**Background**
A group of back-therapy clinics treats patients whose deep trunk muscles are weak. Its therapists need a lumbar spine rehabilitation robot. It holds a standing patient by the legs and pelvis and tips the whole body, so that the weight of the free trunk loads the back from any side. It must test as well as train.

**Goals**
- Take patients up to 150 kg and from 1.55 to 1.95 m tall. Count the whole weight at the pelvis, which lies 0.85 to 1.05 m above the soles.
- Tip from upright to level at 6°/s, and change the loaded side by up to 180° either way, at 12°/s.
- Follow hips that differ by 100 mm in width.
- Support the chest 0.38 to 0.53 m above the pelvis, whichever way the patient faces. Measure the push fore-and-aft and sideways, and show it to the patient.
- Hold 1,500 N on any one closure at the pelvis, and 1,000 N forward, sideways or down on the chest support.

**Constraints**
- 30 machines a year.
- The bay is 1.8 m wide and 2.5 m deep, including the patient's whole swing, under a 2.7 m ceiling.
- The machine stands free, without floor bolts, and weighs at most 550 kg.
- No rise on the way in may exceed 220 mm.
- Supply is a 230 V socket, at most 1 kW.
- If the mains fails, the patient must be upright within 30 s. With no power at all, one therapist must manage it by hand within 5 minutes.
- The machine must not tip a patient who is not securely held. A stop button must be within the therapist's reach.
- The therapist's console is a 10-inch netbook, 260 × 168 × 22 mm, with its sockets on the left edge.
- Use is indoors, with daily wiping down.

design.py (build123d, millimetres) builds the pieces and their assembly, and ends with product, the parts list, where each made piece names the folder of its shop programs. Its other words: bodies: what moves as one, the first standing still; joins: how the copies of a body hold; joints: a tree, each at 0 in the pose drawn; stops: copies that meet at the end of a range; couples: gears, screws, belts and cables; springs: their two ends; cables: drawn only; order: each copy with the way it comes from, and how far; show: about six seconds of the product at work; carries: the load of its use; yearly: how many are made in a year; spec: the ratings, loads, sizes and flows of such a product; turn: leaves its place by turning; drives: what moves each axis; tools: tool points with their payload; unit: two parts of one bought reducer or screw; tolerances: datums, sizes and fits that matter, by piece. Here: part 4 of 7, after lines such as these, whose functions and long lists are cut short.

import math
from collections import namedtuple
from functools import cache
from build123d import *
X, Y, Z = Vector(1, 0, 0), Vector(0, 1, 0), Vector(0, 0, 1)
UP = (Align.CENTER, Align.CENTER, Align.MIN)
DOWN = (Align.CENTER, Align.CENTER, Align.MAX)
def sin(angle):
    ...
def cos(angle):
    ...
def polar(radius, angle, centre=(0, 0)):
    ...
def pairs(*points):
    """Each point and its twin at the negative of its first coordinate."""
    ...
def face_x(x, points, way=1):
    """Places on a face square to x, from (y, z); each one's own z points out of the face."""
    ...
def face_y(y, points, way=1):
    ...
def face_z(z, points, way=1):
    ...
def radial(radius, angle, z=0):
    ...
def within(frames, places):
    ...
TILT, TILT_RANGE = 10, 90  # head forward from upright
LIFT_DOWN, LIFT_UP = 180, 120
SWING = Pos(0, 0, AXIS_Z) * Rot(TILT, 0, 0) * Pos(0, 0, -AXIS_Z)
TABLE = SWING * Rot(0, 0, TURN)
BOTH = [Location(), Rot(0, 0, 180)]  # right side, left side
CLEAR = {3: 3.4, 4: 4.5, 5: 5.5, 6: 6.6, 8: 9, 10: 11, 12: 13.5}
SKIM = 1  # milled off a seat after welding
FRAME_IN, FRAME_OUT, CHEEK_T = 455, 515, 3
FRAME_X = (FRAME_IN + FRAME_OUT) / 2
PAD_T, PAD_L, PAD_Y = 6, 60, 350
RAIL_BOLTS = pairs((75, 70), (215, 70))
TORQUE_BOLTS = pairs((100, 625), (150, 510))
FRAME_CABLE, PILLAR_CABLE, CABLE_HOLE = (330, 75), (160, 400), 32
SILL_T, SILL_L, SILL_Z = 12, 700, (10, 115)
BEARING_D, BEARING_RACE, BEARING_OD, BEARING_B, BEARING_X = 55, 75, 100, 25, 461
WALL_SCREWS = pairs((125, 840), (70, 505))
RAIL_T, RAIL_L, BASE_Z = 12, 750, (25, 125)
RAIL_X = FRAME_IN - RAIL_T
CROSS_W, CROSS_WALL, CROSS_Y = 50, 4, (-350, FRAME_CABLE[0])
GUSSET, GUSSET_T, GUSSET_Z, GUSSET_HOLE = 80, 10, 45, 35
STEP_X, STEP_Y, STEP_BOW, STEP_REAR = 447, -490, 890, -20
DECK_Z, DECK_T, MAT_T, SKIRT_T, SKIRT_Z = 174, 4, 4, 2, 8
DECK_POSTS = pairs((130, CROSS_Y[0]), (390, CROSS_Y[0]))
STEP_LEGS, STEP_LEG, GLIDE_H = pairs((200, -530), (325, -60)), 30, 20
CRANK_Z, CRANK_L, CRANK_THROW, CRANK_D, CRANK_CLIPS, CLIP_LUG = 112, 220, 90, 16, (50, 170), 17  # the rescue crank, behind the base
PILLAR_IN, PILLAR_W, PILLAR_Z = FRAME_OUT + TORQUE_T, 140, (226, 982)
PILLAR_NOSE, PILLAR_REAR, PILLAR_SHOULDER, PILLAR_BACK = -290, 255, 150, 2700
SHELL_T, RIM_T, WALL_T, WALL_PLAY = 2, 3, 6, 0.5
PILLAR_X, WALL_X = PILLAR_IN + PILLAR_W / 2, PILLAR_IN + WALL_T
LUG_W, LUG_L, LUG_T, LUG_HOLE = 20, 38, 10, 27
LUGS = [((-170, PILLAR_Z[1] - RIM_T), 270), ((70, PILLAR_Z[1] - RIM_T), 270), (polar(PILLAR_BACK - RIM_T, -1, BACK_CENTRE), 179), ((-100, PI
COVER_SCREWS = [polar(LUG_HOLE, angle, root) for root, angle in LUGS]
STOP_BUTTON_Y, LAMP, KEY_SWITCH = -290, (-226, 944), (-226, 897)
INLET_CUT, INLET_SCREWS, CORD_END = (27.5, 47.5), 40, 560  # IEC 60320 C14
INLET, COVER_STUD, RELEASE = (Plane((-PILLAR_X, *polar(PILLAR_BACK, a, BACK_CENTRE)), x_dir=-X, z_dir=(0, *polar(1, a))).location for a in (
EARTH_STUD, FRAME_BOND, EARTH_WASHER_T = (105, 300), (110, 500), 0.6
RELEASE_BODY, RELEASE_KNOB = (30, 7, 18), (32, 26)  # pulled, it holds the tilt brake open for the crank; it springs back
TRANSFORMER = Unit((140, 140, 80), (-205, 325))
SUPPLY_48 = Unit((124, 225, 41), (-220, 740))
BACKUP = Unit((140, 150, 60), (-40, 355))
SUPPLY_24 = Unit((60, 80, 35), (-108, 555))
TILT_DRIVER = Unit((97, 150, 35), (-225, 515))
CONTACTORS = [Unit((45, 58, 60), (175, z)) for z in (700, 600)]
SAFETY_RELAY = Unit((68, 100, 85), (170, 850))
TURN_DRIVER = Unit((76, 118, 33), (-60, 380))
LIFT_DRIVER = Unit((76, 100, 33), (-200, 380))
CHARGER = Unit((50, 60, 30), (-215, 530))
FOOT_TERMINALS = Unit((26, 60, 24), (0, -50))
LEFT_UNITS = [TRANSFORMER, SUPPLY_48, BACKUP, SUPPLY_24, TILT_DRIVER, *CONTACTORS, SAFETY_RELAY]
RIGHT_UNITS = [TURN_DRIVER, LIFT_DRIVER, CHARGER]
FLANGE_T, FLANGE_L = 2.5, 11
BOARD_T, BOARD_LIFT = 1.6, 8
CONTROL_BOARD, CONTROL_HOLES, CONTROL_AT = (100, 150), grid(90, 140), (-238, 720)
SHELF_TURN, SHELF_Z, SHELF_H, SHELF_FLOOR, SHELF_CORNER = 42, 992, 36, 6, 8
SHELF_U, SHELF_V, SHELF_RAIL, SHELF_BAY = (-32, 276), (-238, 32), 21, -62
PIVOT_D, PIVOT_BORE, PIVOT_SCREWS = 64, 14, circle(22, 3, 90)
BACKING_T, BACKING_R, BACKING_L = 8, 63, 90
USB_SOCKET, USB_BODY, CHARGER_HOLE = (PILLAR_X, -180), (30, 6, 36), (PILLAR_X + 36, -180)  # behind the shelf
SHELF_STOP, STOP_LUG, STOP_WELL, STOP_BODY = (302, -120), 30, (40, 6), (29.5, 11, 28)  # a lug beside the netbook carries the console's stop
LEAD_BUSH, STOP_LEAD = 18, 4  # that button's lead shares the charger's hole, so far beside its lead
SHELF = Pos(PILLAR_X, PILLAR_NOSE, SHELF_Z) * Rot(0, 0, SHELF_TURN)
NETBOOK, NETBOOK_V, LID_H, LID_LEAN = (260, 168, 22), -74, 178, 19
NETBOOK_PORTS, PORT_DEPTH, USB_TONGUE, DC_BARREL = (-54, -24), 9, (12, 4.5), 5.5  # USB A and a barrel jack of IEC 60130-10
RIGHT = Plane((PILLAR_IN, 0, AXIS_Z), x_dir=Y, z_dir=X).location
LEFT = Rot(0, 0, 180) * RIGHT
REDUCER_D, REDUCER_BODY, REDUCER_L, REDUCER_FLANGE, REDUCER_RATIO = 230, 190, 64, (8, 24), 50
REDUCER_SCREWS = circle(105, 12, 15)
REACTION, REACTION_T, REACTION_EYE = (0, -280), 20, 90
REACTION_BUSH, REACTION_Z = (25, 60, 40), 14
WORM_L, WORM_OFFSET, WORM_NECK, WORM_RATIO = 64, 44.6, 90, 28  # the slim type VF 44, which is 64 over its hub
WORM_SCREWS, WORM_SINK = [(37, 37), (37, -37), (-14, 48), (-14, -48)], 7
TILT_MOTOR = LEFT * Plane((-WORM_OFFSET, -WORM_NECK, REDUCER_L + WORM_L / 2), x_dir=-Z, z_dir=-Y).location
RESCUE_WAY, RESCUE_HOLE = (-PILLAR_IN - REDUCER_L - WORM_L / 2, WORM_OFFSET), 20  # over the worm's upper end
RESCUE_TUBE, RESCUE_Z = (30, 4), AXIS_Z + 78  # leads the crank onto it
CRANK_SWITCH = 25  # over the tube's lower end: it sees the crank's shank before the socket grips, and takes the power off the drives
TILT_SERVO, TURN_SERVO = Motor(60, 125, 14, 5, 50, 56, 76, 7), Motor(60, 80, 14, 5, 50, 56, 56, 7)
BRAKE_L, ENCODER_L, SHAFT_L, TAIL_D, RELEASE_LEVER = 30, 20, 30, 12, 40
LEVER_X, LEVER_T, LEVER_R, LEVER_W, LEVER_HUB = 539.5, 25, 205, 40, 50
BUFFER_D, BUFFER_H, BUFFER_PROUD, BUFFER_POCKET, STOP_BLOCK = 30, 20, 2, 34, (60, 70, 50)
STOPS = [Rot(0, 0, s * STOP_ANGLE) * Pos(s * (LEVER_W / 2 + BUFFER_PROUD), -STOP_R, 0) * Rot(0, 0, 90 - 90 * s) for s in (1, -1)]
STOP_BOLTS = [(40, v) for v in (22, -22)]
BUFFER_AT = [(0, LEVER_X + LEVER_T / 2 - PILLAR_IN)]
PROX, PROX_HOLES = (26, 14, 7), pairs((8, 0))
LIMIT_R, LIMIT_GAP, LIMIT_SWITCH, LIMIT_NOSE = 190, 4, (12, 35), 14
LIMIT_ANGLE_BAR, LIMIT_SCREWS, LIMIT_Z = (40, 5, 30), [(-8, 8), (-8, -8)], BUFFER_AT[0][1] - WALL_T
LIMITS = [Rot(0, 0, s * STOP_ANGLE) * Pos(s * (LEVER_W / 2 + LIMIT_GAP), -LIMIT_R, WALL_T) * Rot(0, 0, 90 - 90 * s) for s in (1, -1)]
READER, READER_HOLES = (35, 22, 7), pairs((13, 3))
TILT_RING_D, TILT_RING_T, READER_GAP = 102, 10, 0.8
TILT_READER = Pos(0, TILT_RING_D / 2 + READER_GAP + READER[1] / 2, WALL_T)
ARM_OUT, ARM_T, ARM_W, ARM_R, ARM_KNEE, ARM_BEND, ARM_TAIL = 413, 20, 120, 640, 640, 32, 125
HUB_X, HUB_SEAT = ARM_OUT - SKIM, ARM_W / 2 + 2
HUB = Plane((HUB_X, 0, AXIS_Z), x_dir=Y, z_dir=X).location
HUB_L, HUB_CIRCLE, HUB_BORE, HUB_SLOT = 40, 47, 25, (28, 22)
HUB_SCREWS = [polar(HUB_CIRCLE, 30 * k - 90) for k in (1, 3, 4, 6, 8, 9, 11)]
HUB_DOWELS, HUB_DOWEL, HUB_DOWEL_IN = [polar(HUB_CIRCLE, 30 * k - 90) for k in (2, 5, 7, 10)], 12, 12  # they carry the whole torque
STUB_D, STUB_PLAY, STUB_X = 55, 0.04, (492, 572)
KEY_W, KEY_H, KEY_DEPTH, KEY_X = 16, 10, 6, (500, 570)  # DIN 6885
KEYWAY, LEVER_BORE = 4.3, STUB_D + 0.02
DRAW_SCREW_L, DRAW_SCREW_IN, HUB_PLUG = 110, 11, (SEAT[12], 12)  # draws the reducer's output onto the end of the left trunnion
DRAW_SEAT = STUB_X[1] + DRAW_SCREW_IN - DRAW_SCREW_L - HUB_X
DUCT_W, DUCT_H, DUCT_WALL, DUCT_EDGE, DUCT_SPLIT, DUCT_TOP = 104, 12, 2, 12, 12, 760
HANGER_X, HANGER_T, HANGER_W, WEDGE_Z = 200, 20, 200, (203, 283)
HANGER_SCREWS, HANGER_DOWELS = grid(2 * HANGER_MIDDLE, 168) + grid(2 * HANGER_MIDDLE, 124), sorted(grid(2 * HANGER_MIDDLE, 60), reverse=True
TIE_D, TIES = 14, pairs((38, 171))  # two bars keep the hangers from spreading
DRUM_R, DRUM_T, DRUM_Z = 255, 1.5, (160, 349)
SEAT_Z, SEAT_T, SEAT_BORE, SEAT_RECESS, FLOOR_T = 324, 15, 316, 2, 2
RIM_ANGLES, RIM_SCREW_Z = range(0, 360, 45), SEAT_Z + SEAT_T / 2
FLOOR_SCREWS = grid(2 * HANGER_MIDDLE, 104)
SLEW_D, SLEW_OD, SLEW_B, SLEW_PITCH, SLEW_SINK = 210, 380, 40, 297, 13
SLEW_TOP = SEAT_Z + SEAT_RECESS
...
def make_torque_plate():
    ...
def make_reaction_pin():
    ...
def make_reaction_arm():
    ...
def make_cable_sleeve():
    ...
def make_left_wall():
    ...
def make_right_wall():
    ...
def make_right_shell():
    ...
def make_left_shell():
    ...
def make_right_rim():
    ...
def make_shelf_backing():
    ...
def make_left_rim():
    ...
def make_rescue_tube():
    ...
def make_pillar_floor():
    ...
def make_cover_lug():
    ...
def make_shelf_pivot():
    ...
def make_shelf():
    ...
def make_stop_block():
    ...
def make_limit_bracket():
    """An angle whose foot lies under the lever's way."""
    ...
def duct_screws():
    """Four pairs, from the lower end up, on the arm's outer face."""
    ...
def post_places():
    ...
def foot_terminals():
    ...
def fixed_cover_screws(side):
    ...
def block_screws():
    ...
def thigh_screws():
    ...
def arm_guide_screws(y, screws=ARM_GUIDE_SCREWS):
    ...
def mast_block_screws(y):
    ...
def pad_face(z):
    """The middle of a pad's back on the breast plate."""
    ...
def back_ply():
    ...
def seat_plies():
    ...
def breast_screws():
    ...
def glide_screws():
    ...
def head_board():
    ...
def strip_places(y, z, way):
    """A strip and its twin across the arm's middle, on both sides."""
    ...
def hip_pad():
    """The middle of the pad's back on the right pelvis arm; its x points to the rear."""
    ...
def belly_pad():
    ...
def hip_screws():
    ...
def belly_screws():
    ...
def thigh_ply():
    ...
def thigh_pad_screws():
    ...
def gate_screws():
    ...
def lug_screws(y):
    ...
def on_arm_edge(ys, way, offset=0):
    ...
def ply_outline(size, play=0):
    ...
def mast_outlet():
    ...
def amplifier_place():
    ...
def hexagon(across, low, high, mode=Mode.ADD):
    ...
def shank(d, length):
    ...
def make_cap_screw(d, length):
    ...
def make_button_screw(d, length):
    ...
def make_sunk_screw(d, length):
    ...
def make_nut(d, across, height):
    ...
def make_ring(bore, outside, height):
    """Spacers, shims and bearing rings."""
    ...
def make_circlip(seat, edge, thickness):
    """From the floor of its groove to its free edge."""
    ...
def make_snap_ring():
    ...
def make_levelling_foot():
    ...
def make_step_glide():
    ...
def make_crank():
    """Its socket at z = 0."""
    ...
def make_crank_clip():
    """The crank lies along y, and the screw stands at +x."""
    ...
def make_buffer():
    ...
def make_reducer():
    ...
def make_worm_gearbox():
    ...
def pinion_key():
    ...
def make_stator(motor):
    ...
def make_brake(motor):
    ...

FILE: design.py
def make_tilt_brake():
    rim = TILT_SERVO.brake / 2
    with BuildPart() as brake:
        add(make_brake(TILT_SERVO))
        block(span(5), (2 - rim, -rim - RELEASE_LEVER), (4, 10))  # hand release
    return brake.part


@cache
def make_motor_encoder():
    with BuildPart() as encoder:
        add(make_ring(TAIL_D + 0.1, 50, ENCODER_L))
        block(span(9), (20, 34), (2, ENCODER_L - 2))  # signal socket
    return encoder.part


def make_tilt_encoder_ring():
    with BuildPart() as ring:
        add(make_ring(STUB_D, TILT_RING_D, TILT_RING_T))
        block(span(STUB_D / 2 + KEYWAY), span(KEY_W / 2), (0, TILT_RING_T), Mode.SUBTRACT)
    return ring.part


def make_slip_ring():
    plate = DRIVE_Z + DRIVE_T
    with BuildPart() as case:
        add(round_body((0, SLIP_Z[0]), (SLIP_D, SLIP_Z[0]), (SLIP_D, plate), (SLIP_FLANGE[0], plate), (SLIP_FLANGE[0], plate + SLIP_FLANGE[1]), (SLIP_D, plate + SLIP_FLANGE[1]), (SLIP_D, SLIP_Z[1]), (0, SLIP_Z[1])))
        add(slip_rotor(0.1), mode=Mode.SUBTRACT)
        holes(face_z(plate + SLIP_FLANGE[1], SLIP_SCREWS), CLEAR[4], SLIP_FLANGE[1])
    return case.part


def slip_rotor(play):
    low, high, top = SLIP_Z[0] + 16 - play / 2, SLIP_Z[1] - 4 + play / 2, TABLE_TOP + 3
    return round_body((0, low), (26 + play, low), (26 + play, high), (SLIP_STEM + play, high), (SLIP_STEM + play, top - 1), (SLIP_STEM - 2, top), (0, top))


def make_slip_rotor():
    return slip_rotor(0)


def make_flat_sensor(size, mounts):
    with BuildPart() as sensor:
        Box(*size, align=UP)
        chamfer(sensor.edges().filter_by(Axis.Z), 1)
        countersunk(face_z(size[2], mounts), 3, size[2])
    return sensor.part


@cache
def make_gate_switch():
    return round_body(*shank(8, SWITCH_L), (8, -1), (6, 0), (0, 0))


@cache
def make_pad_switch():
    with BuildPart() as switch:
        extrude(ply_outline(PAD_SWITCH), PAD_SWITCH[2])
    return switch.part


def make_barrel_switch(d, length):
    """Threaded from end to end; it senses at z = 0, and its lead leaves at the top."""
    return round_body((0, 0), (d - 1, 0), (d, 0.5), (d, length - 0.5), (d - 1, length), (0, length))


def make_actuator():
    gears = LIFT_PIN_Z + 15, LIFT_PIN_Z + 55
    with BuildPart() as actuator:
        block(span(BAR_ROOT - 0.3), (LIFT_MOTOR[1] - 30, LIFT_Y + 24), gears)
        fillet(actuator.edges().filter_by(Axis.Z), 12)
        with BuildSketch(Plane.XY.offset(gears[1])):
            with Locations((0, LIFT_Y)):
                RectangleRounded(LIFT_TUBE, LIFT_TUBE, 7)
        extrude(amount=LIFT_TOP - gears[1])
        with Locations((0, LIFT_MOTOR[1], gears[1])):
            Cylinder(LIFT_MOTOR[0] / 2 - 1, 72, align=UP)
        block(span(12), (LIFT_Y - 13, LIFT_Y + 13), (LIFT_PIN_Z - 13, gears[0]))
        holes(face_x(12, [(LIFT_Y, LIFT_PIN_Z)]), PIN_SLIP, 24)
        holes(face_z(LIFT_TOP, [(0, LIFT_Y)]), LIFT_ROD + 0.1, LIFT_TOP - PISTON_Z)
        holes(face_z(PISTON_Z, [(0, LIFT_Y)], -1), PISTON_D + 0.1, PISTON_L + LIFT_DOWN + LIFT_UP)
    return actuator.part


def make_actuator_rod():
    low, top = PISTON_Z + LIFT_DOWN, LIFT_EYE_Z + 15
    with BuildPart() as rod:
        add(round_body((0, low), (PISTON_D, low), (PISTON_D, low + PISTON_L), (LIFT_ROD, low + PISTON_L), (LIFT_ROD, top - 2), (LIFT_ROD - 4, top), (0, top)))
        holes(face_x(LIFT_ROD / 2, [(0, LIFT_EYE_Z)]), LOAD_PIN, LIFT_ROD)
    return rod.part


def make_load_pin():
    """Its lug, at +x, keeps it in and sets the way in which it measures."""
    with BuildPart() as pin:
        add(round_body(*shank(LOAD_PIN, KNEE_TUBE[0] + 1), (LOAD_PIN, 0), (LOAD_HEAD[0], 0), LOAD_HEAD, (0, LOAD_HEAD[1])))
        with BuildSketch():
            SlotCenterPoint((LOAD_LUG / 2, 0), (0, 0), LOAD_PIN)
        extrude(amount=LOAD_LUG_T)
        holes(face_z(LOAD_LUG_T, [(LOAD_LUG, 0)]), CLEAR[5], LOAD_LUG_T)
    return pin.part


# ================================================================ electrics, as sold
def make_unit(unit):
    """A housed unit on a flange, with a row of terminals at each end."""
    w, h, depth = unit.size
    with BuildPart() as case:
        Box(w, h, depth, align=UP)
        chamfer(case.edges().group_by(Axis.Z)[-1].filter_by(Axis.X), 4)
        Box(w, h + 2 * FLANGE_L, FLANGE_T, align=UP)
        holes(face_z(FLANGE_T, unit_holes(unit)), CLEAR[4], FLANGE_T)
        with Locations((0, 0, depth)):
            with GridLocations(9, h - 20, int(w / 12), 2):
                Box(5, 6, 6, mode=Mode.SUBTRACT)
    return case.part


@cache
def make_panel_body(collar, height, depth):
    """The body of a button, lamp or key switch for a 22.3 hole, IEC 60947-5-1."""
    with BuildPart() as body:
        add(round_body((0, -depth), (20, -depth), (20, -16), (22, -16), (22, 0), (collar, 0), (collar, height), (18, height), (18, height - 6), (0, height - 6)))
        fillet(rounds(body, (collar, height)), 1.2)
    return body.part


@cache
def make_stop_head():
    with BuildPart() as head:
        add(round_body((0, 10), (17.9, 10), (17.9, 20), (40, 20), (40, 39), (0, 39)))
        fillet(rounds(head, (40, 39)), 9)
        fillet(rounds(head, (40, 20)), 1.5)
    return head.part


def make_lamp_lens():
    with BuildPart() as lens:
        add(round_body((0, 1), (18, 1), (18, 7), (25, 7), (25, 12), (0, 12)))
        fillet(rounds(lens, (25, 12)), 4)
    return lens.part


def make_key_lock():
    with BuildPart() as lock:
        add(round_body((0, 3), (18, 3), (18, 10), (0, 10)))
        with BuildSketch(Plane.XZ):
            with Locations((0, 22)):
                RectangleRounded(20, 18, 6)
            with Locations((0, 12)):
                Rectangle(8, 6)
        extrude(amount=1, both=True)
    return lock.part


def make_release_knob():
    d, top = RELEASE_KNOB
    with BuildPart() as knob:
        add(round_body((0, 1), (18, 1), (18, top - 10), (d, top - 8), (d, top), (0, top)))
        fillet(rounds(knob, (d, top)), 4)
    return knob.part


def make_jog_switch():
    with BuildPart() as switch:
        add(round_body((0, -SHELF_H), (PIVOT_BORE, -SHELF_H), (PIVOT_BORE, 0), (38, 0), (38, 4), (16, 5), (13, 12), (5, 14), (5, 26), (9, 28), (10, 46), (0, 46)))
        fillet(rounds(switch, (10, 46)), 3)
    return switch.part


def make_inlet():
    with BuildPart() as inlet:
        with BuildSketch():
            RectangleRounded(31, 51.5, 3)
            SlotOverall(50, 10)
        extrude(amount=3)
        Box(INLET_CUT[0] - 0.4, INLET_CUT[1] - 0.4, 24, align=DOWN)
        block(span(10), (8, 20), (3, 6))  # rocker
        block(span(11.5), (-21.5, -5.5), (-14, 3), Mode.SUBTRACT)
        countersunk(face_z(3, pairs((INLET_SCREWS / 2, 0))), 3, 3)
    return inlet.part


def make_cord_connector():
    with BuildPart() as connector:
        block(span(11.5), span(8), (-14, 34))
        chamfer(connector.edges().filter_by(Axis.Z), 3)
        add(round_body((0, 34), (14, 34), (10, 58), (0, 58)))
    return connector.part


def make_mains_plug():
    with BuildPart() as plug:
        add(round_body((0, 0), (37, 0), (37, 22), (16, 44), (10, 62), (0, 62)))
        with Locations(*pairs((9.5, 0))):
            Cylinder(2.4, 19, align=DOWN)  # CEE 7/7
    return plug.part


def netbook_ports():
    """The USB socket and the charger's, in the left edge; their y is up."""
    return [Plane((-NETBOOK[0] / 2, v, NETBOOK[2] / 2), x_dir=-Y, z_dir=-X).location for v in NETBOOK_PORTS]


def make_angled_plug(usb):
    """Its lead leaves at +y."""
    with BuildPart() as plug:
        block(span(8 if usb else 5), (-5, 16), (0, 12))
        fillet(plug.edges().filter_by(Axis.Y), 2)
        if usb:
            Box(*USB_TONGUE, PORT_DEPTH, align=DOWN)
        else:
            Cylinder(DC_BARREL / 2, PORT_DEPTH, align=DOWN)
    return plug.part


def make_netbook():
    w, d, h = NETBOOK
    lid = Plane((0, -7, h - 4), x_dir=X, z_dir=(0, -cos(LID_LEAN), sin(LID_LEAN)))
    with BuildPart() as netbook:
        with BuildSketch():
            RectangleRounded(w, d, 8, align=(Align.CENTER, Align.MAX))
        extrude(amount=h)
        with BuildSketch(Plane.XY.offset(h)):
            with Locations((0, -70)):
                with GridLocations(17.5, 17, 13, 5):
                    Rectangle(15, 14.5)
        extrude(amount=1)
        block(span(34), (-d + 12, -d + 50), (h - 0.6, h), Mode.SUBTRACT)
        with BuildSketch(lid):
            RectangleRounded(w, LID_H, 8, align=(Align.CENTER, Align.MIN))
        extrude(amount=-8)
        with BuildSketch(lid):
            with Locations((0, LID_H / 2 + 8)):
                Rectangle(w - 36, LID_H - 50)
        extrude(amount=-1.5, mode=Mode.SUBTRACT)
        with Locations(netbook_ports()[0]):
            Box(*USB_TONGUE, PORT_DEPTH + 0.5, align=DOWN, mode=Mode.SUBTRACT)
        holes(netbook_ports()[1:], DC_BARREL, PORT_DEPTH + 0.5)
    return netbook.part


def make_screen():
    """Its back on z = 0, looking to -z."""
    w, h, depth = SCREEN
    with BuildPart() as screen:
        with BuildSketch(Plane.XY.offset(-SCREEN_HUMP)):
            with Locations((0, SCREEN_RISE)):
                RectangleRounded(w, h, 4)
        extrude(amount=-depth)
        block(span(w / 2 - 14), (SCREEN_RISE + 18 - h / 2, SCREEN_RISE + h / 2 - 12), (-SCREEN_HUMP, 0))
        chamfer(screen.edges().group_by(Axis.Z)[-1], 8)
        block(span(w / 2 - 12), (SCREEN_RISE + 26 - h / 2, SCREEN_RISE + h / 2 - 16), (-SCREEN_HUMP - depth, 1.5 - SCREEN_HUMP - depth), Mode.SUBTRACT)
        block((-56, -20), (50, 68), (-0.6, 0), Mode.SUBTRACT)  # rating plate
        holes(face_z(0, SCREEN_SCREWS), 4, 8)
    return screen.part


def make_camera():
    with BuildPart() as camera:
        block((-17, 50), span(17), (0, 28))
        fillet(camera.edges().filter_by(Axis.Z), 8)
        add(round_body(*shank(6, 12), (6, 28), (12, 28), (12, 40), (0, 40)))
        block((-4, 30), (-12, 16), (38, 66))
        with Locations(face_y(-12, [(10, 50)], -1)[0]):
            add(round_body((0, 0), (22, 0), (22, 22), (17, 22), (14, 18), (0, 18)))
    return camera.part


def make_cable_tie():
    w, d = CAMERA_POST
    with BuildPart() as tie:
        with BuildSketch():
            with Locations((2.5, 0)):
                RectangleRounded(w + 7.4, d + 2.4, 3)
                RectangleRounded(w + 5, d, 1.8, mode=Mode.SUBTRACT)
        extrude(amount=7)
    return tie.part


@cache
def make_strain_gauge():
    with BuildPart() as gauge:
        Box(6, 9, 0.3, align=UP)
    return gauge.part


@cache
def make_cable_bush(hole, length, wall=2):
    bore = hole - 2 * wall
    with BuildPart() as bush:
        add(round_body((bore, 1.5), (hole + 3, 1.5), (hole + 3, 0), (hole, 0), (hole, -length), (hole + 1.4, -length), (hole, -length - 1.5), (bore, -length - 1.5)))
    return bush.part


def make_rescue_plug():
    with BuildPart() as plug:
        add(make_cable_bush(RESCUE_HOLE, RIM_T))
        Cylinder(RESCUE_HOLE / 2, 1.5, align=UP)
    return plug.part


def make_hub_plug():
    d, length = HUB_PLUG
    return round_body((d - 5, 0), (d - 1, 0), (d + 0.6, 3), (d + 0.6, 6), (d, 7), (d, length), (0, length), (0, length - 2), (d - 5, length - 2))  # its rib is squeezed in the hole


def make_cable_clip():
    """The cable runs along y, and the screw stands at +x."""
    with BuildPart() as clip:
        with BuildSketch(Plane.XZ):
            Rectangle(CLIP_ARM + 6, CLIP_LEGS, align=Align.MIN)
            with Locations((0, CLIP_R)):
                Circle(CLIP_R)
                Circle(HARNESS_D / 2, mode=Mode.SUBTRACT)
        extrude(amount=6, both=True)
        holes(face_z(CLIP_LEGS, [(CLIP_ARM, 0)]), 5.3, CLIP_LEGS)
    return clip.part


def make_cable_gland():
    with BuildPart() as gland:
        add(round_body(*shank(16, 8), (16, 6), (21, 7), (21, 20), (15, 25), (0, 25)))
        hexagon(19, 0, 3.5)
        holes(face_z(25, [(0, 0)]), HARNESS_D + 0.2, 33)
    return gland.part


@cache
def make_sensor_plug():
    with BuildPart() as plug:
        add(round_body(*shank(6, 10), (6, 0), (12, 0), (12, 24), (15, 26), (15, 54), (8, 72), (0, 72)))
    return plug.part


# ================================================================ where the copies stand; right before left
def sides(x, thickness):
    """A plate from x outward, and the same plate on the left."""
    return [Pos(x), Pos(-x - thickness)]


def on_axis(x):
    return within([RIGHT, LEFT], [Pos(0, 0, x - PILLAR_IN)])


def flipped(z):
    return [Pos(0, 0, z) * Rot(0, flip, 0) for flip in (0, 180)]


def at_both_ends(places):
    return within(within(HINGES, ENDS), places)


GUSSETS = [Pos(x * RAIL_X, y - CROSS_W / 2, GUSSET_Z) * Rot(0, 0, turn) for y in CROSS_Y for x, turn in ((1, 180), (-1, 270))]  # each ahead of its cross member
CLIPS = [Plane((x, CROSS_Y[1] + CROSS_W / 2, CRANK_Z), x_dir=-Z, z_dir=Y).location for x in CRANK_CLIPS]
PIVOT = LEFT * Pos(*REACTION)
RESCUE_SWITCH = face_y(RESCUE_WAY[1] - RESCUE_TUBE[0] / 2 + RESCUE_TUBE[1], [(RESCUE_WAY[0], RESCUE_Z + CRANK_SWITCH)], -1)[0]
CONSOLE = SHELF * Pos(sum(SHELF_U) / 2, NETBOOK_V, SHELF_FLOOR)
CONTROL = on_wall(CONTROL_AT, 1) * Pos(0, 0, BOARD_LIFT)
STOP_BUTTON = Pos(-PILLAR_X, STOP_BUTTON_Y, PILLAR_Z[1])
CONSOLE_STOP = SHELF * Pos(*SHELF_STOP, SHELF_H)
CORD = INLET * Pos(0, -13.5)
MAINS_PLUG = face_y(CORD_END, [(-PILLAR_X, 18.5)], -1)[0]
HUBS = within(BOTH, [HUB])
LEVER = on_axis(LEVER_X)[0] * Rot(0, 0, -TILT_RANGE / 2)
LIMIT_SWITCHES = within(within([RIGHT], LIMITS), face_x(0, [(0, LIMIT_Z)]))
PINION = Pos(0, PINION_Y, DRIVE_Z) * Rot(0, 0, PINION_TURN)
GUIDES = [Pos(0, SPINE_Y) * side * Pos(GUIDE_X) for side in BOTH]
BLOCKS = within(GUIDES, [Pos(0, 0, z) for z in BLOCK_Z])
ROD_EYE = Plane((-KNEE_TUBE[0] / 2, LIFT_Y, LIFT_EYE_Z), x_dir=Y, z_dir=-X).location
CLIP = Plane((LOOP_R, SPINE_Y - SPINE[1] / 2 + SPINE_WALL, CLIP_SCREW[1]), x_dir=-X, z_dir=Y).location
EARTH_STUDS = [on_wall(EARTH_STUD, -1), COVER_STUD * Pos(0, 0, -RIM_T) * Rot(180, 0, 0)]
LOCKS = within(HINGES, [radial(LOCK_SEAT, LOCK_ANGLE)])
LEVERS = [lock * Rot(0, 0, 180 * k) for k, lock in enumerate(LOCKS)]
GATE_SWITCHES = within(LOCKS, face_y(PAWL_D / 2 + SWITCH_GAP + SWITCH_L, [(0, PAWL_GROOVE[1])]))
ARM_LOCKS = face_y(HEAD_REAR, pairs((ARM_LOCK_X, PELVIS_Z)))
CLAMP_SENSORS = within(PELVIS_LEVEL[1:], on_arm_edge(SENSOR_Y, 1, SENSOR_OFFSET))
MAST_LOCK = face_y(HEAD_REAR, [MAST_LOCK_AT])[0]
MAST_GUIDE = Pos(0, LEG_Y[0]) * Rot(0, 0, -90)
MAST_PLACE = Pos(0, MAST_Y, MAST_Z[0]) * Rot(-MAST_LEAN, 0, 0)
GAUGES = ([Plane((x, FORCE_Y + FORCE_RELIEF + FORCE_WEB, RING_Z), x_dir=X, z_dir=Y).location for x in (GAUGE_X[0], -GAUGE_X[0], GAUGE_X[1], -GAUGE_X[1])]
          + [Plane((s * FORCE_NECK / 2, (FORCE_Y + FORCE_BAR[1] + FORCE_FOOT[1]) / 2, RING_Z), x_dir=Y, z_dir=s * X).location for s in (1, -1)])
MONITOR = RING * TONGUE * Pos(0, 0, -BRACKET_T)

# What stands still
BASE = {
    "Cross member": [Pos(0, y, sum(BASE_Z) / 2) for y in CROSS_Y],
    "Side rail": sides(RAIL_X, RAIL_T),
    "Gusset": GUSSETS,
    "Deck post": face_z(BASE_Z[1], DECK_POSTS),
    "Levelling foot": within(GUSSETS, [Pos(GUSSET_HOLE, GUSSET_HOLE, -GUSSET_Z)]),
    "Foot nut": within(GUSSETS, [Pos(GUSSET_HOLE, GUSSET_HOLE, GUSSET_T)]),
    "Crank clip": CLIPS,
    "Crank clip screw": within(CLIPS, [Pos(CLIP_LUG, 0, FLANGE_T)]),
    "Rescue crank": [Plane((0, CROSS_Y[1] + CROSS_W / 2 + CRANK_D, CRANK_Z), x_dir=-Z, z_dir=X).location],
    "Inner cheek": sides(FRAME_IN, CHEEK_T),
    "Outer cheek": sides(FRAME_OUT - CHEEK_T, CHEEK_T),
    "Frame rim": sides(FRAME_X, 0),
    "Window rim": sides(FRAME_X, 0),
    "Frame sole": within(sides(FRAME_X, 0), [Pos(0, 0, PAD_T)]),
    "Rail boss": within(BOTH, face_x(FRAME_IN, RAIL_BOLTS)),
    "Torque boss": within(BOTH, face_x(FRAME_IN + CHEEK_T, TORQUE_BOLTS)),
    "Bearing housing": on_axis(FRAME_IN),
    "Trim screw": within(sides(FRAME_X, 0), trim_screws()),
    "Floor pad": within(BOTH, face_z(0, [(FRAME_X, y) for y in span(PAD_Y)])),
    "Rail screw": within(BOTH, face_x(RAIL_X, RAIL_BOLTS, -1)),
    "Sill": within(BOTH, [Pos(FRAME_OUT)]),
    "Sill screw": within(BOTH, face_x(FRAME_OUT + SILL_T, RAIL_BOLTS[2:])),
    "Step deck": [Pos(0, 0, DECK_Z)],
    "Step skirt": [Location()],
    "Step side": sides(STEP_X - SKIRT_T, SKIRT_T),
    "Step well": [Location()],
    "Step leg": face_z(GLIDE_H, STEP_LEGS),
    "Step glide": face_z(0, STEP_LEGS),
    "Deck screw": face_z(DECK_Z + DECK_T, DECK_POSTS),
    "Step mat": [Pos(0, 0, DECK_Z + DECK_T)],
    "Right bearing outer": on_axis(BEARING_X)[:1],
    "Left bearing outer": on_axis(BEARING_X)[1:],
    "Bore circlip": on_axis(BEARING_X + BEARING_B),
    "Torque plate": [RIGHT, LEFT],
    "Reaction pin": [PIVOT],
    "Torque screw": within(BOTH, face_x(PILLAR_IN, TORQUE_BOLTS)),
    "Right wall": [Location()],
    "Left wall": [Location()],
    "Wall screw": within(BOTH, face_x(WALL_X, WALL_SCREWS)),
    "Cable sleeve": [on_wall(PILLAR_CABLE, s) for s in (1, -1)],
    "Right shell": [Location()],
    "Left shell": [Location()],
    "Right rim": [Location()],
    "Left rim": [Location()],
    "Rescue tube": face_z(RESCUE_Z, [RESCUE_WAY]),
    "Crank switch": [RESCUE_SWITCH],
    "Crank switch nut": [RESCUE_SWITCH * Pos(0, 0, RESCUE_TUBE[1])],
    "Brake release": [RELEASE],
    "Release knob": [RELEASE],
    "Pillar floor": [Pos(0, 0, PILLAR_Z[0]), Pos(0, 0, PILLAR_Z[0] + RIM_T) * Rot(0, 180, 0)],
    "Cover lug": within(sides(WALL_X, LUG_T), [Pos(0, *root) * Rot(angle, 0, 0) for root, angle in LUGS]),
    "Cover screw": face_x(PILLAR_IN, COVER_SCREWS, -1) + face_x(-PILLAR_IN, COVER_SCREWS),
    "Rescue plug": face_z(PILLAR_Z[1], [RESCUE_WAY]),
    "Shelf backing": [Pos(PILLAR_X, PILLAR_NOSE, PILLAR_Z[1] - RIM_T - BACKING_T)],
    "Shelf pivot": [SHELF * Pos(0, 0, PILLAR_Z[1] - SHELF_Z)],
    "Shelf": [SHELF],
    "Shelf screw": within([SHELF], face_z(PILLAR_Z[1] - RIM_T - BACKING_T - SHELF_Z, PIVOT_SCREWS, -1)),
    "Jog switch": [SHELF * Pos(0, 0, SHELF_H)],
    "Netbook": [CONSOLE],
    "USB plug": within([CONSOLE], netbook_ports()[:1]),
    "Charger plug": within([CONSOLE], netbook_ports()[1:]),
    "Charger bush": face_z(PILLAR_Z[1], [CHARGER_HOLE]),
    "USB socket": face_z(PILLAR_Z[1], [USB_SOCKET]),
    "Reducer": [LEFT],
    "Reaction arm": [LEFT * Pos(0, 0, REDUCER_FLANGE[1])],
    "Reaction bush": [PIVOT * Pos(0, 0, REACTION_Z)],
    "Reaction circlip": [PIVOT * Pos(0, 0, REACTION_Z + REACTION_BUSH[2])],
    "Reducer screw": within([LEFT], face_z(REDUCER_FLANGE[1] + REACTION_T, REDUCER_SCREWS)),
    "Worm gearbox": [LEFT],
    "Worm gearbox screw": within([LEFT], face_z(REDUCER_L + WORM_L - WORM_SINK, WORM_SCREWS)),
    "Tilt motor": [TILT_MOTOR],
    "Tilt brake": [TILT_MOTOR * Pos(0, 0, TILT_SERVO.length)],
    "Tilt motor encoder": [TILT_MOTOR * Pos(0, 0, TILT_SERVO.length + BRAKE_L)],
    "Tilt motor screw": within([TILT_MOTOR], face_z(TILT_SERVO.flange, motor_holes(TILT_SERVO))),
    "Stop block": within([RIGHT], STOPS),
    "Stop screw": within(within([RIGHT], STOPS), face_z(STOP_BLOCK[2], STOP_BOLTS)),
    "Buffer": within(within([RIGHT], STOPS), face_x(BUFFER_H - BUFFER_PROUD, BUFFER_AT, -1)),
    "Limit bracket": within([RIGHT], LIMITS),
    "Limit screw": within(within([RIGHT], LIMITS), face_z(LIMIT_ANGLE_BAR[1], LIMIT_SCREWS)),
    "Limit switch": LIMIT_SWITCHES,
    "Limit nut": within(LIMIT_SWITCHES, [Pos(0, 0, LIMIT_NOSE) * Rot(180, 0, 0), Pos(0, 0, LIMIT_NOSE + LIMIT_ANGLE_BAR[1])]),

    "Tilt sensor screw": within([RIGHT * TILT_READER], face_z(READER[2], READER_HOLES)),
    "Tilt reader": [RIGHT * TILT_READER],
    "Transformer": [on_wall(TRANSFORMER.at, -1)],
    "Motor supply": [on_wall(SUPPLY_48.at, -1)],
    "Backup unit": [on_wall(BACKUP.at, -1)],
    "Control supply": [on_wall(SUPPLY_24.at, -1)],
    "Tilt driver": [on_wall(TILT_DRIVER.at, -1)],
    "Contactor": [on_wall(unit.at, -1) for unit in CONTACTORS],
    "Safety relay": [on_wall(SAFETY_RELAY.at, -1)],
    "Turn driver": [on_wall(TURN_DRIVER.at, 1)],
    "Lift driver": [on_wall(LIFT_DRIVER.at, 1)],
    "Netbook supply": [on_wall(CHARGER.at, 1)],
    "Switchgear screw": [on_wall(unit.at, side) * p for side, units in ((1, RIGHT_UNITS), (-1, LEFT_UNITS)) for unit in units for p in face_z(FLANGE_T, unit_holes(unit))],
    "Earth screw": face_x(-PILLAR_IN, [EARTH_STUD]) + [COVER_STUD],
    "Earth washer": EARTH_STUDS + [on_wall(FRAME_BOND, -1)],
    "Earth nut": within(EARTH_STUDS, [Pos(0, 0, EARTH_WASHER_T)]),
    "Bond screw": [on_wall(FRAME_BOND, -1) * Pos(0, 0, EARTH_WASHER_T)],
    "Control spacer": within([on_wall(CONTROL_AT, 1)], face_z(0, CONTROL_HOLES)),
    "Control board": [CONTROL],
    "Control screw": within([CONTROL], face_z(BOARD_T, CONTROL_HOLES)),
    "Stop button": [STOP_BUTTON, CONSOLE_STOP],
    "Stop button head": [STOP_BUTTON, CONSOLE_STOP],
    "Lamp": face_x(-PILLAR_IN, [LAMP]),
    "Lamp lens": face_x(-PILLAR_IN, [LAMP]),
    "Key switch": face_x(-PILLAR_IN, [KEY_SWITCH]),
    "Key lock": face_x(-PILLAR_IN, [KEY_SWITCH]),
    "Panel nut": [STOP_BUTTON * Pos(0, 0, -RIM_T) * Rot(180, 0, 0), on_wall(LAMP, -1), on_wall(KEY_SWITCH, -1), *face_z(PILLAR_Z[1] - RIM_T, [USB_SOCKET], -1),
                  RELEASE * Pos(0, 0, -RIM_T - 0.04) * Rot(180, 0, 0), CONSOLE_STOP * Pos(0, 0, -STOP_WELL[1]) * Rot(180, 0, 0)],
    "Mains inlet": [INLET],
    "Inlet screw": within([INLET], face_z(3, pairs((INLET_SCREWS / 2, 0)))),
    "Cord connector": [CORD],
    "Mains plug": [MAINS_PLUG],
}

# What tilts, drawn upright
CRADLE = {
    "Seat plate": [Pos(0, 0, SEAT_Z)],
    "Drum hanger": within(BOTH, [Pos(HANGER_X)]),
    "Arm wedge": BOTH,
    "Right cradle arm": BOTH[:1],
    "Left cradle arm": BOTH[1:],
    "Hanger dowel": face_z(SEAT_Z + SEAT_T - 30, HANGER_DOWELS),
    "Hanger screw": face_z(SEAT_Z + SEAT_T, HANGER_SCREWS),
    "Tie bar": face_x(0, TIES),
    "Tie screw": within(BOTH, face_x(HANGER_X + HANGER_T, TIES)),
    "Hub dowel": within(HUBS, face_z(-HUB_DOWEL_IN, HUB_DOWELS)),
    "Right trunnion": HUBS[:1],
    "Left trunnion": HUBS[1:],
    "Hub screw": within(HUBS, face_z(HUB_L - 10, HUB_SCREWS)),
    "Right bearing inner": on_axis(BEARING_X)[:1],
    "Left bearing inner": on_axis(BEARING_X)[1:],
    "Shaft circlip": on_axis(BEARING_X + BEARING_B),
    "Trunnion key": within(HUBS, [radial(STUB_D / 2 - KEY_DEPTH, a, sum(KEY_X) / 2 - HUB_X) for a in (0, 180)]),
    "Reducer output": [LEFT],
    "Draw screw": within(HUBS[1:], face_z(DRAW_SEAT, [(0, 0)], -1)),
    "Hub plug": within(HUBS[1:], face_z(SKIM - ARM_T + HUB_PLUG[1], [(0, 0)], -1)),
    "Stop lever": [LEVER],
    "Lever screw": [LEVER * radial((STUB_D - STUB_PLAY) / 2 + 20, 135, LEVER_T / 2)],
    "Tilt encoder ring": on_axis(LEVER_X - TILT_RING_T)[:1],
    "Lower duct": [Location()],
    "Upper duct": [Location()],
    "Duct screw": [p * Pos(0, 0, DUCT_H) for p in duct_screws()],
    "Drum shell": [Location()],
    "Rim screw": [radial(DRUM_R, a, RIM_SCREW_Z) for a in RIM_ANGLES],
    "Drum floor": [Pos(0, 0, DRUM_Z[0])],
    "Drum floor screw": face_z(DRUM_Z[0], FLOOR_SCREWS, -1),
    "Slewing outer": [Pos(0, 0, SLEW_TOP - SLEW_B)],
    "Slewing screw": face_z(SLEW_TOP - SLEW_B + SLEW_SINK, SLEW_OUTER, -1),
    "Drive post": face_z(DRIVE_Z + DRIVE_T - POST_SEATS[0], DRIVE_POSTS),
    "Drive plate": [Location()],
    "Drive screw": face_z(DRIVE_Z, DRIVE_POSTS, -1),
    "Turn gearbox": [GEARBOX],
    "Turn gearbox screw": within([GEARBOX], face_z(DRIVE_T, GEARBOX_SCREWS)),
    "Turn motor": [TURN_MOTOR],
    "Turn brake": [TURN_MOTOR * Pos(0, 0, TURN_SERVO.length)],
    "Turn motor encoder": [TURN_MOTOR * Pos(0, 0, TURN_SERVO.length + BRAKE_L)],
    "Turn motor screw": within([TURN_MOTOR], face_z(TURN_SERVO.flange, motor_holes(TURN_SERVO))),
    "Turn reader": [TURN_READER],
    "Home switch": [HOME_SWITCH],
    "Turn sensor screw": within([TURN_READER], face_z(READER[2], READER_HOLES)) + within([HOME_SWITCH], face_z(PROX[2], PROX_HOLES)),
    "Slip ring": [Location()],
    "Slip ring screw": face_z(DRIVE_Z + DRIVE_T + SLIP_FLANGE[1], SLIP_SCREWS),
}

# Between worm stage and reducer
TILT_SHAFT = {
    "Reducer input": [LEFT],
    "Worm wheel": [LEFT],
}

TILT_ROTOR = {
    "Tilt rotor": [TILT_MOTOR],
    "Tilt worm": [TILT_MOTOR],
}

TURN_PINION = {
    "Turn output": [PINION],
    "Pinion key": [PINION * pinion_key()],
    "Pinion": [PINION * Pos(0, 0, PINION_Z - DRIVE_Z)],
    "Pinion circlip": [PINION * Pos(0, 0, PINION_Z + PINION_FACE - DRIVE_Z)],
}

TURN_ROTOR = {
    "Turn rotor": [TURN_MOTOR],
    "Turn worm": [TURN_MOTOR],
}

# What turns, drawn facing the front
TURNTABLE = {
    "Slewing inner": [Pos(0, 0, SLEW_TOP - SLEW_B)],
    "Turn gear": [Pos(0, 0, GEAR_Z)],
    "Gear screw": face_z(GEAR_Z + SLEW_SINK, GEAR_SCREWS, -1),
    "Turn encoder ring": [Pos(0, 0, GEAR_Z)],
    "Table hub": [Pos(0, 0, SLEW_TOP)],
    "Turntable": [Pos(0, 0, TABLE_Z)],
    "Table screw": face_z(TABLE_TOP - SLEW_SINK + 0.5, SLEW_INNER),
    "Slip rotor": [Location()],
    "Table bush": [Pos(0, 0, TABLE_TOP)],
    "Table mat": [Pos(0, 0, TABLE_TOP)],
    "Column foot": [Location()],
    "Spine": [Pos(0, SPINE_Y)],
    "Cover stay": [Pos(0, STAY_Y) * side for side in BOTH],
    "Spine bush": face_y(SPINE_Y - SPINE[1] / 2, [SPINE_CABLE], -1),
    "Harness clip": [CLIP],
    "Clip screw": [CLIP * Pos(CLIP_ARM, 0, CLIP_LEGS)],
    "Foot screw": face_z(FOOT_TOP, FOOT_BOLTS),
    "Guide rail": GUIDES,
    "Guide screw": within(GUIDES, face_x(GUIDE_H - GUIDE_SINK, rail_holes(GUIDE_Z))),
    "Bar post": post_places(),
    "Post screw": within(post_places(), face_z(-FOOT_T, POST_SCREWS, -1)),
    "Actuator": [Location()],
    "Actuator pin": face_x(-60, [(LIFT_Y, LIFT_PIN_Z)]),
    "Pin screw": face_y(LIFT_Y - LIFT_PIN / 2 - 20, pairs((POST_X, LIFT_PIN_Z)), -1),
    "Foot terminals": [foot_terminals()],
    "Terminal screw": within([foot_terminals()], face_z(FLANGE_T, unit_holes(FOOT_TERMINALS))),
    "Column front": [Location()],
    "Fixed cover": [Location()],
    "Foot housing": [Location()],
    "Column screw": face_y(FRONT_Y, FRONT_SCREWS, -1) + [p for s in (1, -1) for p in fixed_cover_screws(s) + face_x(s * NOSE_R, [HOUSING_SCREW], s)],
    "Foot bar": flipped(BAR_Z),
    "Bar grip": flipped(BAR_Z),
    "Bar dowel": within(post_places(), [Pos(0, 0, NOSE_TOP - FOOT_TOP - BAR_DOWEL[1] - 0.5)]),
    "Foot lid": [Location()],
    "Lid screw": within(post_places(), face_z(NOSE_TOP + LID_T - FOOT_TOP, pairs((LID_SCREW, 0)))),
}

# What the actuator lifts
LIFT = {
    "Carriage": [Location()],
    "Carriage rib": [Pos(0, CARRIAGE_FRONT, z) for z in RIB_Z],
    "Bed wing": PELVIS_LEVEL,
    "Gas lug": [Location()],
    "Block shim": BLOCKS,
    "Guide block": BLOCKS,
    "Block screw": face_x(CARRIAGE_X - BLOCK_SINK, block_screws()) + face_x(BLOCK_SINK - CARRIAGE_X, block_screws(), -1),
    "Breast plate": [Location()],
    "Apron": [Location()],
    "Apron screw": face_y(CARRIAGE_FRONT - COVER_T, APRON_SCREWS, -1),
    "Head floor": [Pos(0, 0, HEAD_Z[0])],
    "Head side": sides(HEAD_X - HEAD_T, HEAD_T),
    "Head top": [Pos(0, 0, HEAD_Z[1] - HEAD_T)],
    "Waist cover": [Location()],
    "Knee tube": [Location()],
    "Knee peg": face_y(BREAST_Y - KNEE_TUBE[1], [(0, z) for z in PEG_Z], -1),
    "Harness gland": face_x(CARRIAGE_X - CARRIAGE_T, [HEAD_CABLE], -1),
    "Floor bush": face_z(HEAD_Z[0] + HEAD_T, [FLOOR_CABLE]),
    "Actuator rod": [Pos(0, LIFT_Y)],
    "Load pin": [ROD_EYE],
    "Load pin screw": [ROD_EYE * Pos(LOAD_LUG, 0, LOAD_LUG_T)],
    "Cover spacer": face_x(CARRIAGE_X, SLEEVE_SCREWS) + face_x(-CARRIAGE_X, SLEEVE_SCREWS, -1),
    "Moving cover": [Location()],
    "Moving cover screw": face_x(SLEEVE.start[0], SLEEVE_SCREWS) + face_x(-SLEEVE.start[0], SLEEVE_SCREWS, -1),
    "Cover glide": within(glide_screws(), [Pos(0, 0, -COVER_T) * Rot(180, 0, 0)]),
    "Glide screw": glide_screws(),
    "Mast block": [MAST_GUIDE * Pos(0, 0, z) for z in MAST_BLOCK_Z],
    "Mast block screw": mast_block_screws(BED_Y + BLOCK_FLANGE),
    "Gas spring rod": face_z(GAS_LUG_Z, [GAS_AT]),
    "Gas spring nut": face_z(GAS_LUG_Z - GAS_LUG[1], [GAS_AT], -1),
    "Bed strip": strip_places(BED_Y, (TONGUE_H - STRIP[1]) / 2, Y),
    "Arm guide": PELVIS_LEVEL,
    "Rear strip": strip_places(WAY_REAR, (TONGUE_H - STRIP[1]) / 2, -Y),
    "Edge strip": strip_places((BED_Y + WAY_REAR) / 2, WAY_H / 2, -Z),
    "Arm guide screw": arm_guide_screws(BED_Y + ARM_GUIDE_T),
    "Back ply": [back_ply()],
    "Seat ply": seat_plies(),
    "Breast screw": breast_screws(),
    "Back pad": [pad_face(BACK_PAD_Z)],
    "Seat pad": [pad_face(SEAT_PAD_Z)],
    "Knee pad": [Plane((0, BREAST_Y - SEAT_PAD[2], KNEE_PAD_Z), x_dir=Y, z_dir=X).location],
    "Thigh arm": THIGH_LEVEL,
    "Arm screw": thigh_screws(),
    "Head back": [Location()],
    "Head shim": sides(HEAD_X - HEAD_T - BACK_SHIM, BACK_SHIM),
    "Head screw": face_x(HEAD_X, BACK_SCREWS) + face_x(-HEAD_X, BACK_SCREWS, -1),
    "Head spacer": within([head_board()], face_z(0, HEAD_HOLES)),
    "Head board": [head_board() * Pos(0, 0, BOARD_LIFT)],
    "Head board screw": within([head_board()], face_z(BOARD_LIFT + BOARD_T, HEAD_HOLES)),
    "Mast plunger": [MAST_LOCK],
    "Arm plunger": ARM_LOCKS,
}

# What slides out with the pelvis arms
RIGHT_ARM = {
    "Right pelvis arm": PELVIS_LEVEL[:1],
}

LEFT_ARM = {
    "Left pelvis arm": PELVIS_LEVEL[1:],
    "Clamp sensor": CLAMP_SENSORS,
}

HIP_PADS = {
    "Arm stop": within(PELVIS_LEVEL, face_y(TONGUE_REAR, [ARM_STOP])),
    "Hip ply": within(PELVIS_LEVEL, [hip_pad() * Pos(HIP_PLY_SHIFT, 0)]),
    "Hip screw": within(PELVIS_LEVEL, hip_screws()),
    "Hip pad": within(PELVIS_LEVEL, [hip_pad()]),
}

# What each of the four arms carries at its end
HINGE_BODIES = {
    "Lock body": HINGES,
    "Lock screw": within(HINGES, face_x(SIDE_FACE - SIDE_T - LOCK_LUG[0] + 8.5, LOCK_SCREWS, -1)),
    "Hinge bush": at_both_ends([Pos(0, 0, BODY_H / 2 - BUSH_SINK)]),
    "Swing pin": [h * p for h in HINGES for s in (1, -1) for p in face_z(s * (BODY_H / 2 - 13), [polar(STOP_PIN_R, SWING_PIN_ANGLE)], s)],
    "Grease plug": within(HINGES, [radial(LOCK_SEAT, PLUG_ANGLE)]),
    "Gate switch": GATE_SWITCHES,
    "Switch nut": within(LOCKS, face_y(LOCK_FLAT, [(0, PAWL_GROOVE[1])])),
    "Lock plunger": LOCKS,
    "Plunger screw": within(HINGES, face_z(LOCK_NOSE[0] / 2 + 15, [polar(LOCK_SET_R, LOCK_ANGLE)])),
    "Lock spring": within(LOCKS, [Pos(0, 0, PAWL_HEAD)]),
}

PAWLS = {
    "Lock lever": LEVERS,
    "Lock pawl": LOCKS,
    "Lever pin": within(LOCKS, face_y(LEVER_PIN[1] / 2, [(0, LEVER_PIN_Z)])),
}

# What swings at each of the four hinges
GATES = {
    "Spindle": HINGES,
    "Knuckle": within(HINGES, [Pos(0, 0, KNUCKLE_Z)]),
    "Lower knuckle": within(HINGES, [Pos(0, 0, -KNUCKLE_Z)]),
    "Cross pin": within(HINGES, [radial(-25.5, 90, z) for z in span(CROSS_PIN_Z)]),
    "Hinge cap": at_both_ends([Pos(0, 0, KNUCKLE_Z + KNUCKLE_H)]),
    "Cap screw": at_both_ends([Pos(0, 0, KNUCKLE_Z + KNUCKLE_H + CAP_T)]),
    "Gate screw": within(HINGES, gate_screws()),
    "Lug screw": within(HINGES, lug_screws(GATE_FACE + GATE_T + KNUCKLE_LUG[1] - LUG_SINK)),
}

PELVIS_GATES = {
    "Pelvis gate": HINGES[:2],
    "Belly ply": within(HINGES[:2], [belly_pad()]),
    "Belly screw": within(HINGES[:2], belly_screws()),
    "Belly switch": within(HINGES[:2], [belly_pad() * Pos(0, 0, PLY_T)]),
    "Belly pad": within(HINGES[:2], [belly_pad()]),
}

THIGH_GATES = {
    "Thigh gate": HINGES[2:],
    "Thigh ply": within(HINGES[2:], [thigh_ply()]),
    "Thigh screw": within(HINGES[2:], thigh_pad_screws()),
    "Thigh switch": within(HINGES[2:], [thigh_ply() * Pos(0, 0, PLY_T)]),
    "Thigh pad": HINGES[2:],
}

PLUNGERS = {
    "Mast knob": [MAST_LOCK],
    "Arm knob": ARM_LOCKS,
}

# What rises with the mast
HEAD = {
    "Mast leg": [Location()],
    "Mast foot": [Location()],
    "Mast": [MAST_PLACE],
    "Crown plate": [Location()],
    "Crown brace": sides(BRACE_X, BRACE_T),
    "Crown bush": face_z(CROWN_TOP, [CROWN_CABLE]),
    "Mast bush": within([MAST_PLACE], mast_outlet()),
    "Foot bush": face_z(HEAD_Z[1], [MAST_CABLE], -1),
    "Mast rail": [MAST_GUIDE],
    "Mast rail screw": within([MAST_GUIDE], face_x(GUIDE_H - GUIDE_SINK, rail_holes(LEG_RAIL_Z))),
    "Gas spring tube": face_z(HEAD_Z[1], [GAS_AT]),
    "Mast stop": face_x(LEG[0] / 2 - MAST_PIN_IN + MAST_PIN[1], [MAST_STOP]),
    "Force block": [Pos(0, 0, RING_Z)],
    "Force dowel": face_z(MAST_Z[1], FORCE_DOWELS),
    "Strain gauge": GAUGES,
    "Force screw": face_z(RING_Z + YOKE_H / 2 - FORCE_SINK, FORCE_SCREWS),
    "Ring tube": [RING],
    "Ring yoke": [RING],
    "Clamp bush": within([RING], face_z(-RING_TUBE / 2, CLAMP_SCREWS)),
    "Ring sleeve": [RING, RING * Rot(0, 180, 0)],
    "Ring screw": within([Pos(0, 0, RING_Z)], face_y(FORCE_Y + FORCE_BAR[1], YOKE_SCREWS)),
    "Neck pad": [RING * Pos(0, YOKE_Y)],
    "Screen clamp": [RING],
    "Screen bracket": [RING],
    "Bracket bush": within([RING], face_z(CLAMP_FLAT + BRACKET_T, [(0, -RING_R)])),
    "Clamp screw": within([RING], face_z(CLAMP_FLAT + BRACKET_T, CLAMP_SCREWS)),
    "Screen": [MONITOR],
    "Screen screw": within([RING * TONGUE], face_z(0, SCREEN_SCREWS)),
    "Camera post": [Pos(0, CAMERA_Y, CROWN_TOP)],
    "Camera post screw": face_z(MAST_Z[1], CAMERA_POST_SCREWS, -1),
    "Cable tie": [Pos(0, CAMERA_Y, TIE_Z)],
    "Camera": [Pos(0, CAMERA_Y, CAMERA_Z)],
    "Amplifier": [amplifier_place()],
    "Amplifier screw": within([amplifier_place()], face_z(FLANGE_T, unit_holes(AMPLIFIER))),
}

FRAMES = [(Location(), BASE | TILT_SHAFT | TILT_ROTOR), (SWING, CRADLE | TURN_PINION | TURN_ROTOR), (TABLE, TURNTABLE | LIFT | RIGHT_ARM | LEFT_ARM | HIP_PADS | HINGE_BODIES | PAWLS | GATES | PELVIS_GATES | THIGH_GATES | PLUNGERS | HEAD)]
PLACES = {name: within([frame], places) for frame, pieces in FRAMES for name, places in pieces.items()}

if __name__ == "__main__":
    assembly = Compound(children=[
        *[place * make_cross_member() for place in PLACES["Cross member"]],  # Cross member
        *[place * make_side_rail() for place in PLACES["Side rail"]],  # Side rail
        *[place * make_gusset() for place in PLACES["Gusset"]],  # Gusset
        *[place * make_deck_post() for place in PLACES["Deck post"]],  # Deck post
        *[place * make_levelling_foot() for place in PLACES["Levelling foot"]],  # Levelling foot
        *[place * make_nut(16, 24, 8) for place in PLACES["Foot nut"]],  # Foot nut
        *[place * make_crank_clip() for place in PLACES["Crank clip"]],  # Crank clip
        *[place * make_button_screw(4, 8) for place in PLACES["Crank clip screw"]],  # Crank clip screw
        PLACES["Rescue crank"][0] * make_crank(),  # Rescue crank-1
        *[place * make_inner_cheek() for place in PLACES["Inner cheek"]],  # Inner cheek
        *[place * make_outer_cheek() for place in PLACES["Outer cheek"]],  # Outer cheek
        *[place * make_frame_rim() for place in PLACES["Frame rim"]],  # Frame rim
        *[place * make_window_rim() for place in PLACES["Window rim"]],  # Window rim
        *[place * make_frame_sole() for place in PLACES["Frame sole"]],  # Frame sole
        *[place * make_rail_boss() for place in PLACES["Rail boss"]],  # Rail boss
        *[place * make_torque_boss() for place in PLACES["Torque boss"]],  # Torque boss
        *[place * make_bearing_housing() for place in PLACES["Bearing housing"]],  # Bearing housing
        *[place * make_button_screw(6, 8) for place in PLACES["Trim screw"]],  # Trim screw
        *[place * make_floor_pad() for place in PLACES["Floor pad"]],  # Floor pad
        *[place * make_cap_screw(12, 40) for place in PLACES["Rail screw"]],  # Rail screw
        *[place * make_sill() for place in PLACES["Sill"]],  # Sill
        *[place * make_sunk_screw(12, 35) for place in PLACES["Sill screw"]],  # Sill screw
        PLACES["Step deck"][0] * make_step_deck(),  # Step deck-1
        PLACES["Step skirt"][0] * make_step_skirt(),  # Step skirt-1
        *[place * make_step_side() for place in PLACES["Step side"]],  # Step side
        PLACES["Step well"][0] * make_step_well(),  # Step well-1
        *[place * make_step_leg() for place in PLACES["Step leg"]],  # Step leg
        *[place * make_step_glide() for place in PLACES["Step glide"]],  # Step glide
        *[place * make_sunk_screw(5, 16) for place in PLACES["Deck screw"]],  # Deck screw
        PLACES["Step mat"][0] * make_step_mat(),  # Step mat-1
        PLACES["Right bearing outer"][0] * make_ring(BEARING_RACE + 0.1, BEARING_OD, BEARING_B),  # Right bearing outer-1
        PLACES["Left bearing outer"][0] * make_ring(BEARING_RACE + 0.1, BEARING_OD, BEARING_B),  # Left bearing outer-1
        *[place * make_snap_ring() for place in PLACES["Bore circlip"]],  # Bore circlip
        *[place * make_torque_plate() for place in PLACES["Torque plate"]],  # Torque plate
        PLACES["Reaction pin"][0] * make_reaction_pin(),  # Reaction pin-1
        *[place * make_cap_screw(12, 40) for place in PLACES["Torque screw"]],  # Torque screw
        PLACES["Right wall"][0] * make_right_wall(),  # Right wall-1
        PLACES["Left wall"][0] * make_left_wall(),  # Left wall-1
        *[place * make_cap_screw(6, 14) for place in PLACES["Wall screw"]],  # Wall screw
        *[place * make_cable_sleeve() for place in PLACES["Cable sleeve"]],  # Cable sleeve
        PLACES["Right shell"][0] * make_right_shell(),  # Right shell-1
        PLACES["Left shell"][0] * make_left_shell(),  # Left shell-1
        PLACES["Right rim"][0] * make_right_rim(),  # Right rim-1
        PLACES["Left rim"][0] * make_left_rim(),  # Left rim-1
        PLACES["Rescue tube"][0] * make_rescue_tube(),  # Rescue tube-1
        PLACES["Crank switch"][0] * make_barrel_switch(8, SWITCH_L),  # Crank switch-1
        PLACES["Crank switch nut"][0] * make_nut(8, 13, 4),  # Crank switch nut-1

        PLACES["Brake release"][0] * make_panel_body(*RELEASE_BODY),  # Brake release-1
        PLACES["Release knob"][0] * make_release_knob(),  # Release knob-1
        *[place * make_pillar_floor() for place in PLACES["Pillar floor"]],  # Pillar floor
        *[place * make_cover_lug() for place in PLACES["Cover lug"]],  # Cover lug
        *[place * make_button_screw(5, 16) for place in PLACES["Cover screw"]],  # Cover screw
        PLACES["Rescue plug"][0] * make_rescue_plug(),  # Rescue plug-1
        PLACES["Shelf backing"][0] * make_shelf_backing(),  # Shelf backing-1
        PLACES["Shelf pivot"][0] * make_shelf_pivot(),  # Shelf pivot-1
        PLACES["Shelf"][0] * make_shelf(),  # Shelf-1
        *[place * make_cap_screw(8, 35) for place in PLACES["Shelf screw"]],  # Shelf screw
        PLACES["Jog switch"][0] * make_jog_switch(),  # Jog switch-1
        PLACES["Netbook"][0] * make_netbook(),  # Netbook-1
        PLACES["USB plug"][0] * make_angled_plug(usb=True),  # USB plug-1
        PLACES["Charger plug"][0] * make_angled_plug(usb=False),  # Charger plug-1
        PLACES["Charger bush"][0] * make_cable_bush(LEAD_BUSH, RIM_T),  # Charger bush-1
        PLACES["USB socket"][0] * make_panel_body(*USB_BODY),  # USB socket-1
        PLACES["Reducer"][0] * make_reducer(),  # Reducer-1
        PLACES["Reaction arm"][0] * make_reaction_arm(),  # Reaction arm-1
        PLACES["Reaction bush"][0] * make_ring(*REACTION_BUSH),  # Reaction bush-1
        PLACES["Reaction circlip"][0] * make_circlip(23.9, 30.5, 1.2),  # Reaction circlip-1
        *[place * make_cap_screw(8, 35) for place in PLACES["Reducer screw"]],  # Reducer screw
        PLACES["Worm gearbox"][0] * make_worm_gearbox(),  # Worm gearbox-1
        *[place * make_cap_screw(6, 70) for place in PLACES["Worm gearbox screw"]],  # Worm gearbox screw
        PLACES["Tilt motor"][0] * make_stator(TILT_SERVO),  # Tilt motor-1
        PLACES["Tilt brake"][0] * make_tilt_brake(),  # Tilt brake-1
        PLACES["Tilt motor encoder"][0] * make_motor_encoder(),  # Tilt motor encoder-1
        *[place * make_cap_screw(5, 16) for place in PLACES["Tilt motor screw"]],  # Tilt motor screw
        *[place * make_stop_block() for place in PLACES["Stop block"]],  # Stop block
        *[place * make_cap_screw(10, 60) for place in PLACES["Stop screw"]],  # Stop screw
        *[place * make_buffer() for place in PLACES["Buffer"]],  # Buffer
        *[place * make_limit_bracket() for place in PLACES["Limit bracket"]],  # Limit bracket
        *[place * make_sunk_screw(4, 10) for place in PLACES["Limit screw"]],  # Limit screw
        *[place * make_barrel_switch(*LIMIT_SWITCH) for place in PLACES["Limit switch"]],  # Limit switch
        *[place * make_nut(LIMIT_SWITCH[0], 18, 6) for place in PLACES["Limit nut"]],  # Limit nut
        *[place * make_sunk_screw(3, 12) for place in PLACES["Tilt sensor screw"]],  # Tilt sensor screw
        PLACES["Tilt reader"][0] * make_flat_sensor(READER, READER_HOLES),  # Tilt reader-1
        PLACES["Transformer"][0] * make_unit(TRANSFORMER),  # Transformer-1
        PLACES["Motor supply"][0] * make_unit(SUPPLY_48),  # Motor supply-1
        PLACES["Backup unit"][0] * make_unit(BACKUP),  # Backup unit-1
        PLACES["Control supply"][0] * make_unit(SUPPLY_24),  # Control supply-1
        PLACES["Tilt driver"][0] * make_unit(TILT_DRIVER),  # Tilt driver-1
        *[place * make_unit(CONTACTORS[0]) for place in PLACES["Contactor"]],  # Contactor
        PLACES["Safety relay"][0] * make_unit(SAFETY_RELAY),  # Safety relay-1
        PLACES["Turn driver"][0] * make_unit(TURN_DRIVER),  # Turn driver-1
        PLACES["Lift driver"][0] * make_unit(LIFT_DRIVER),  # Lift driver-1
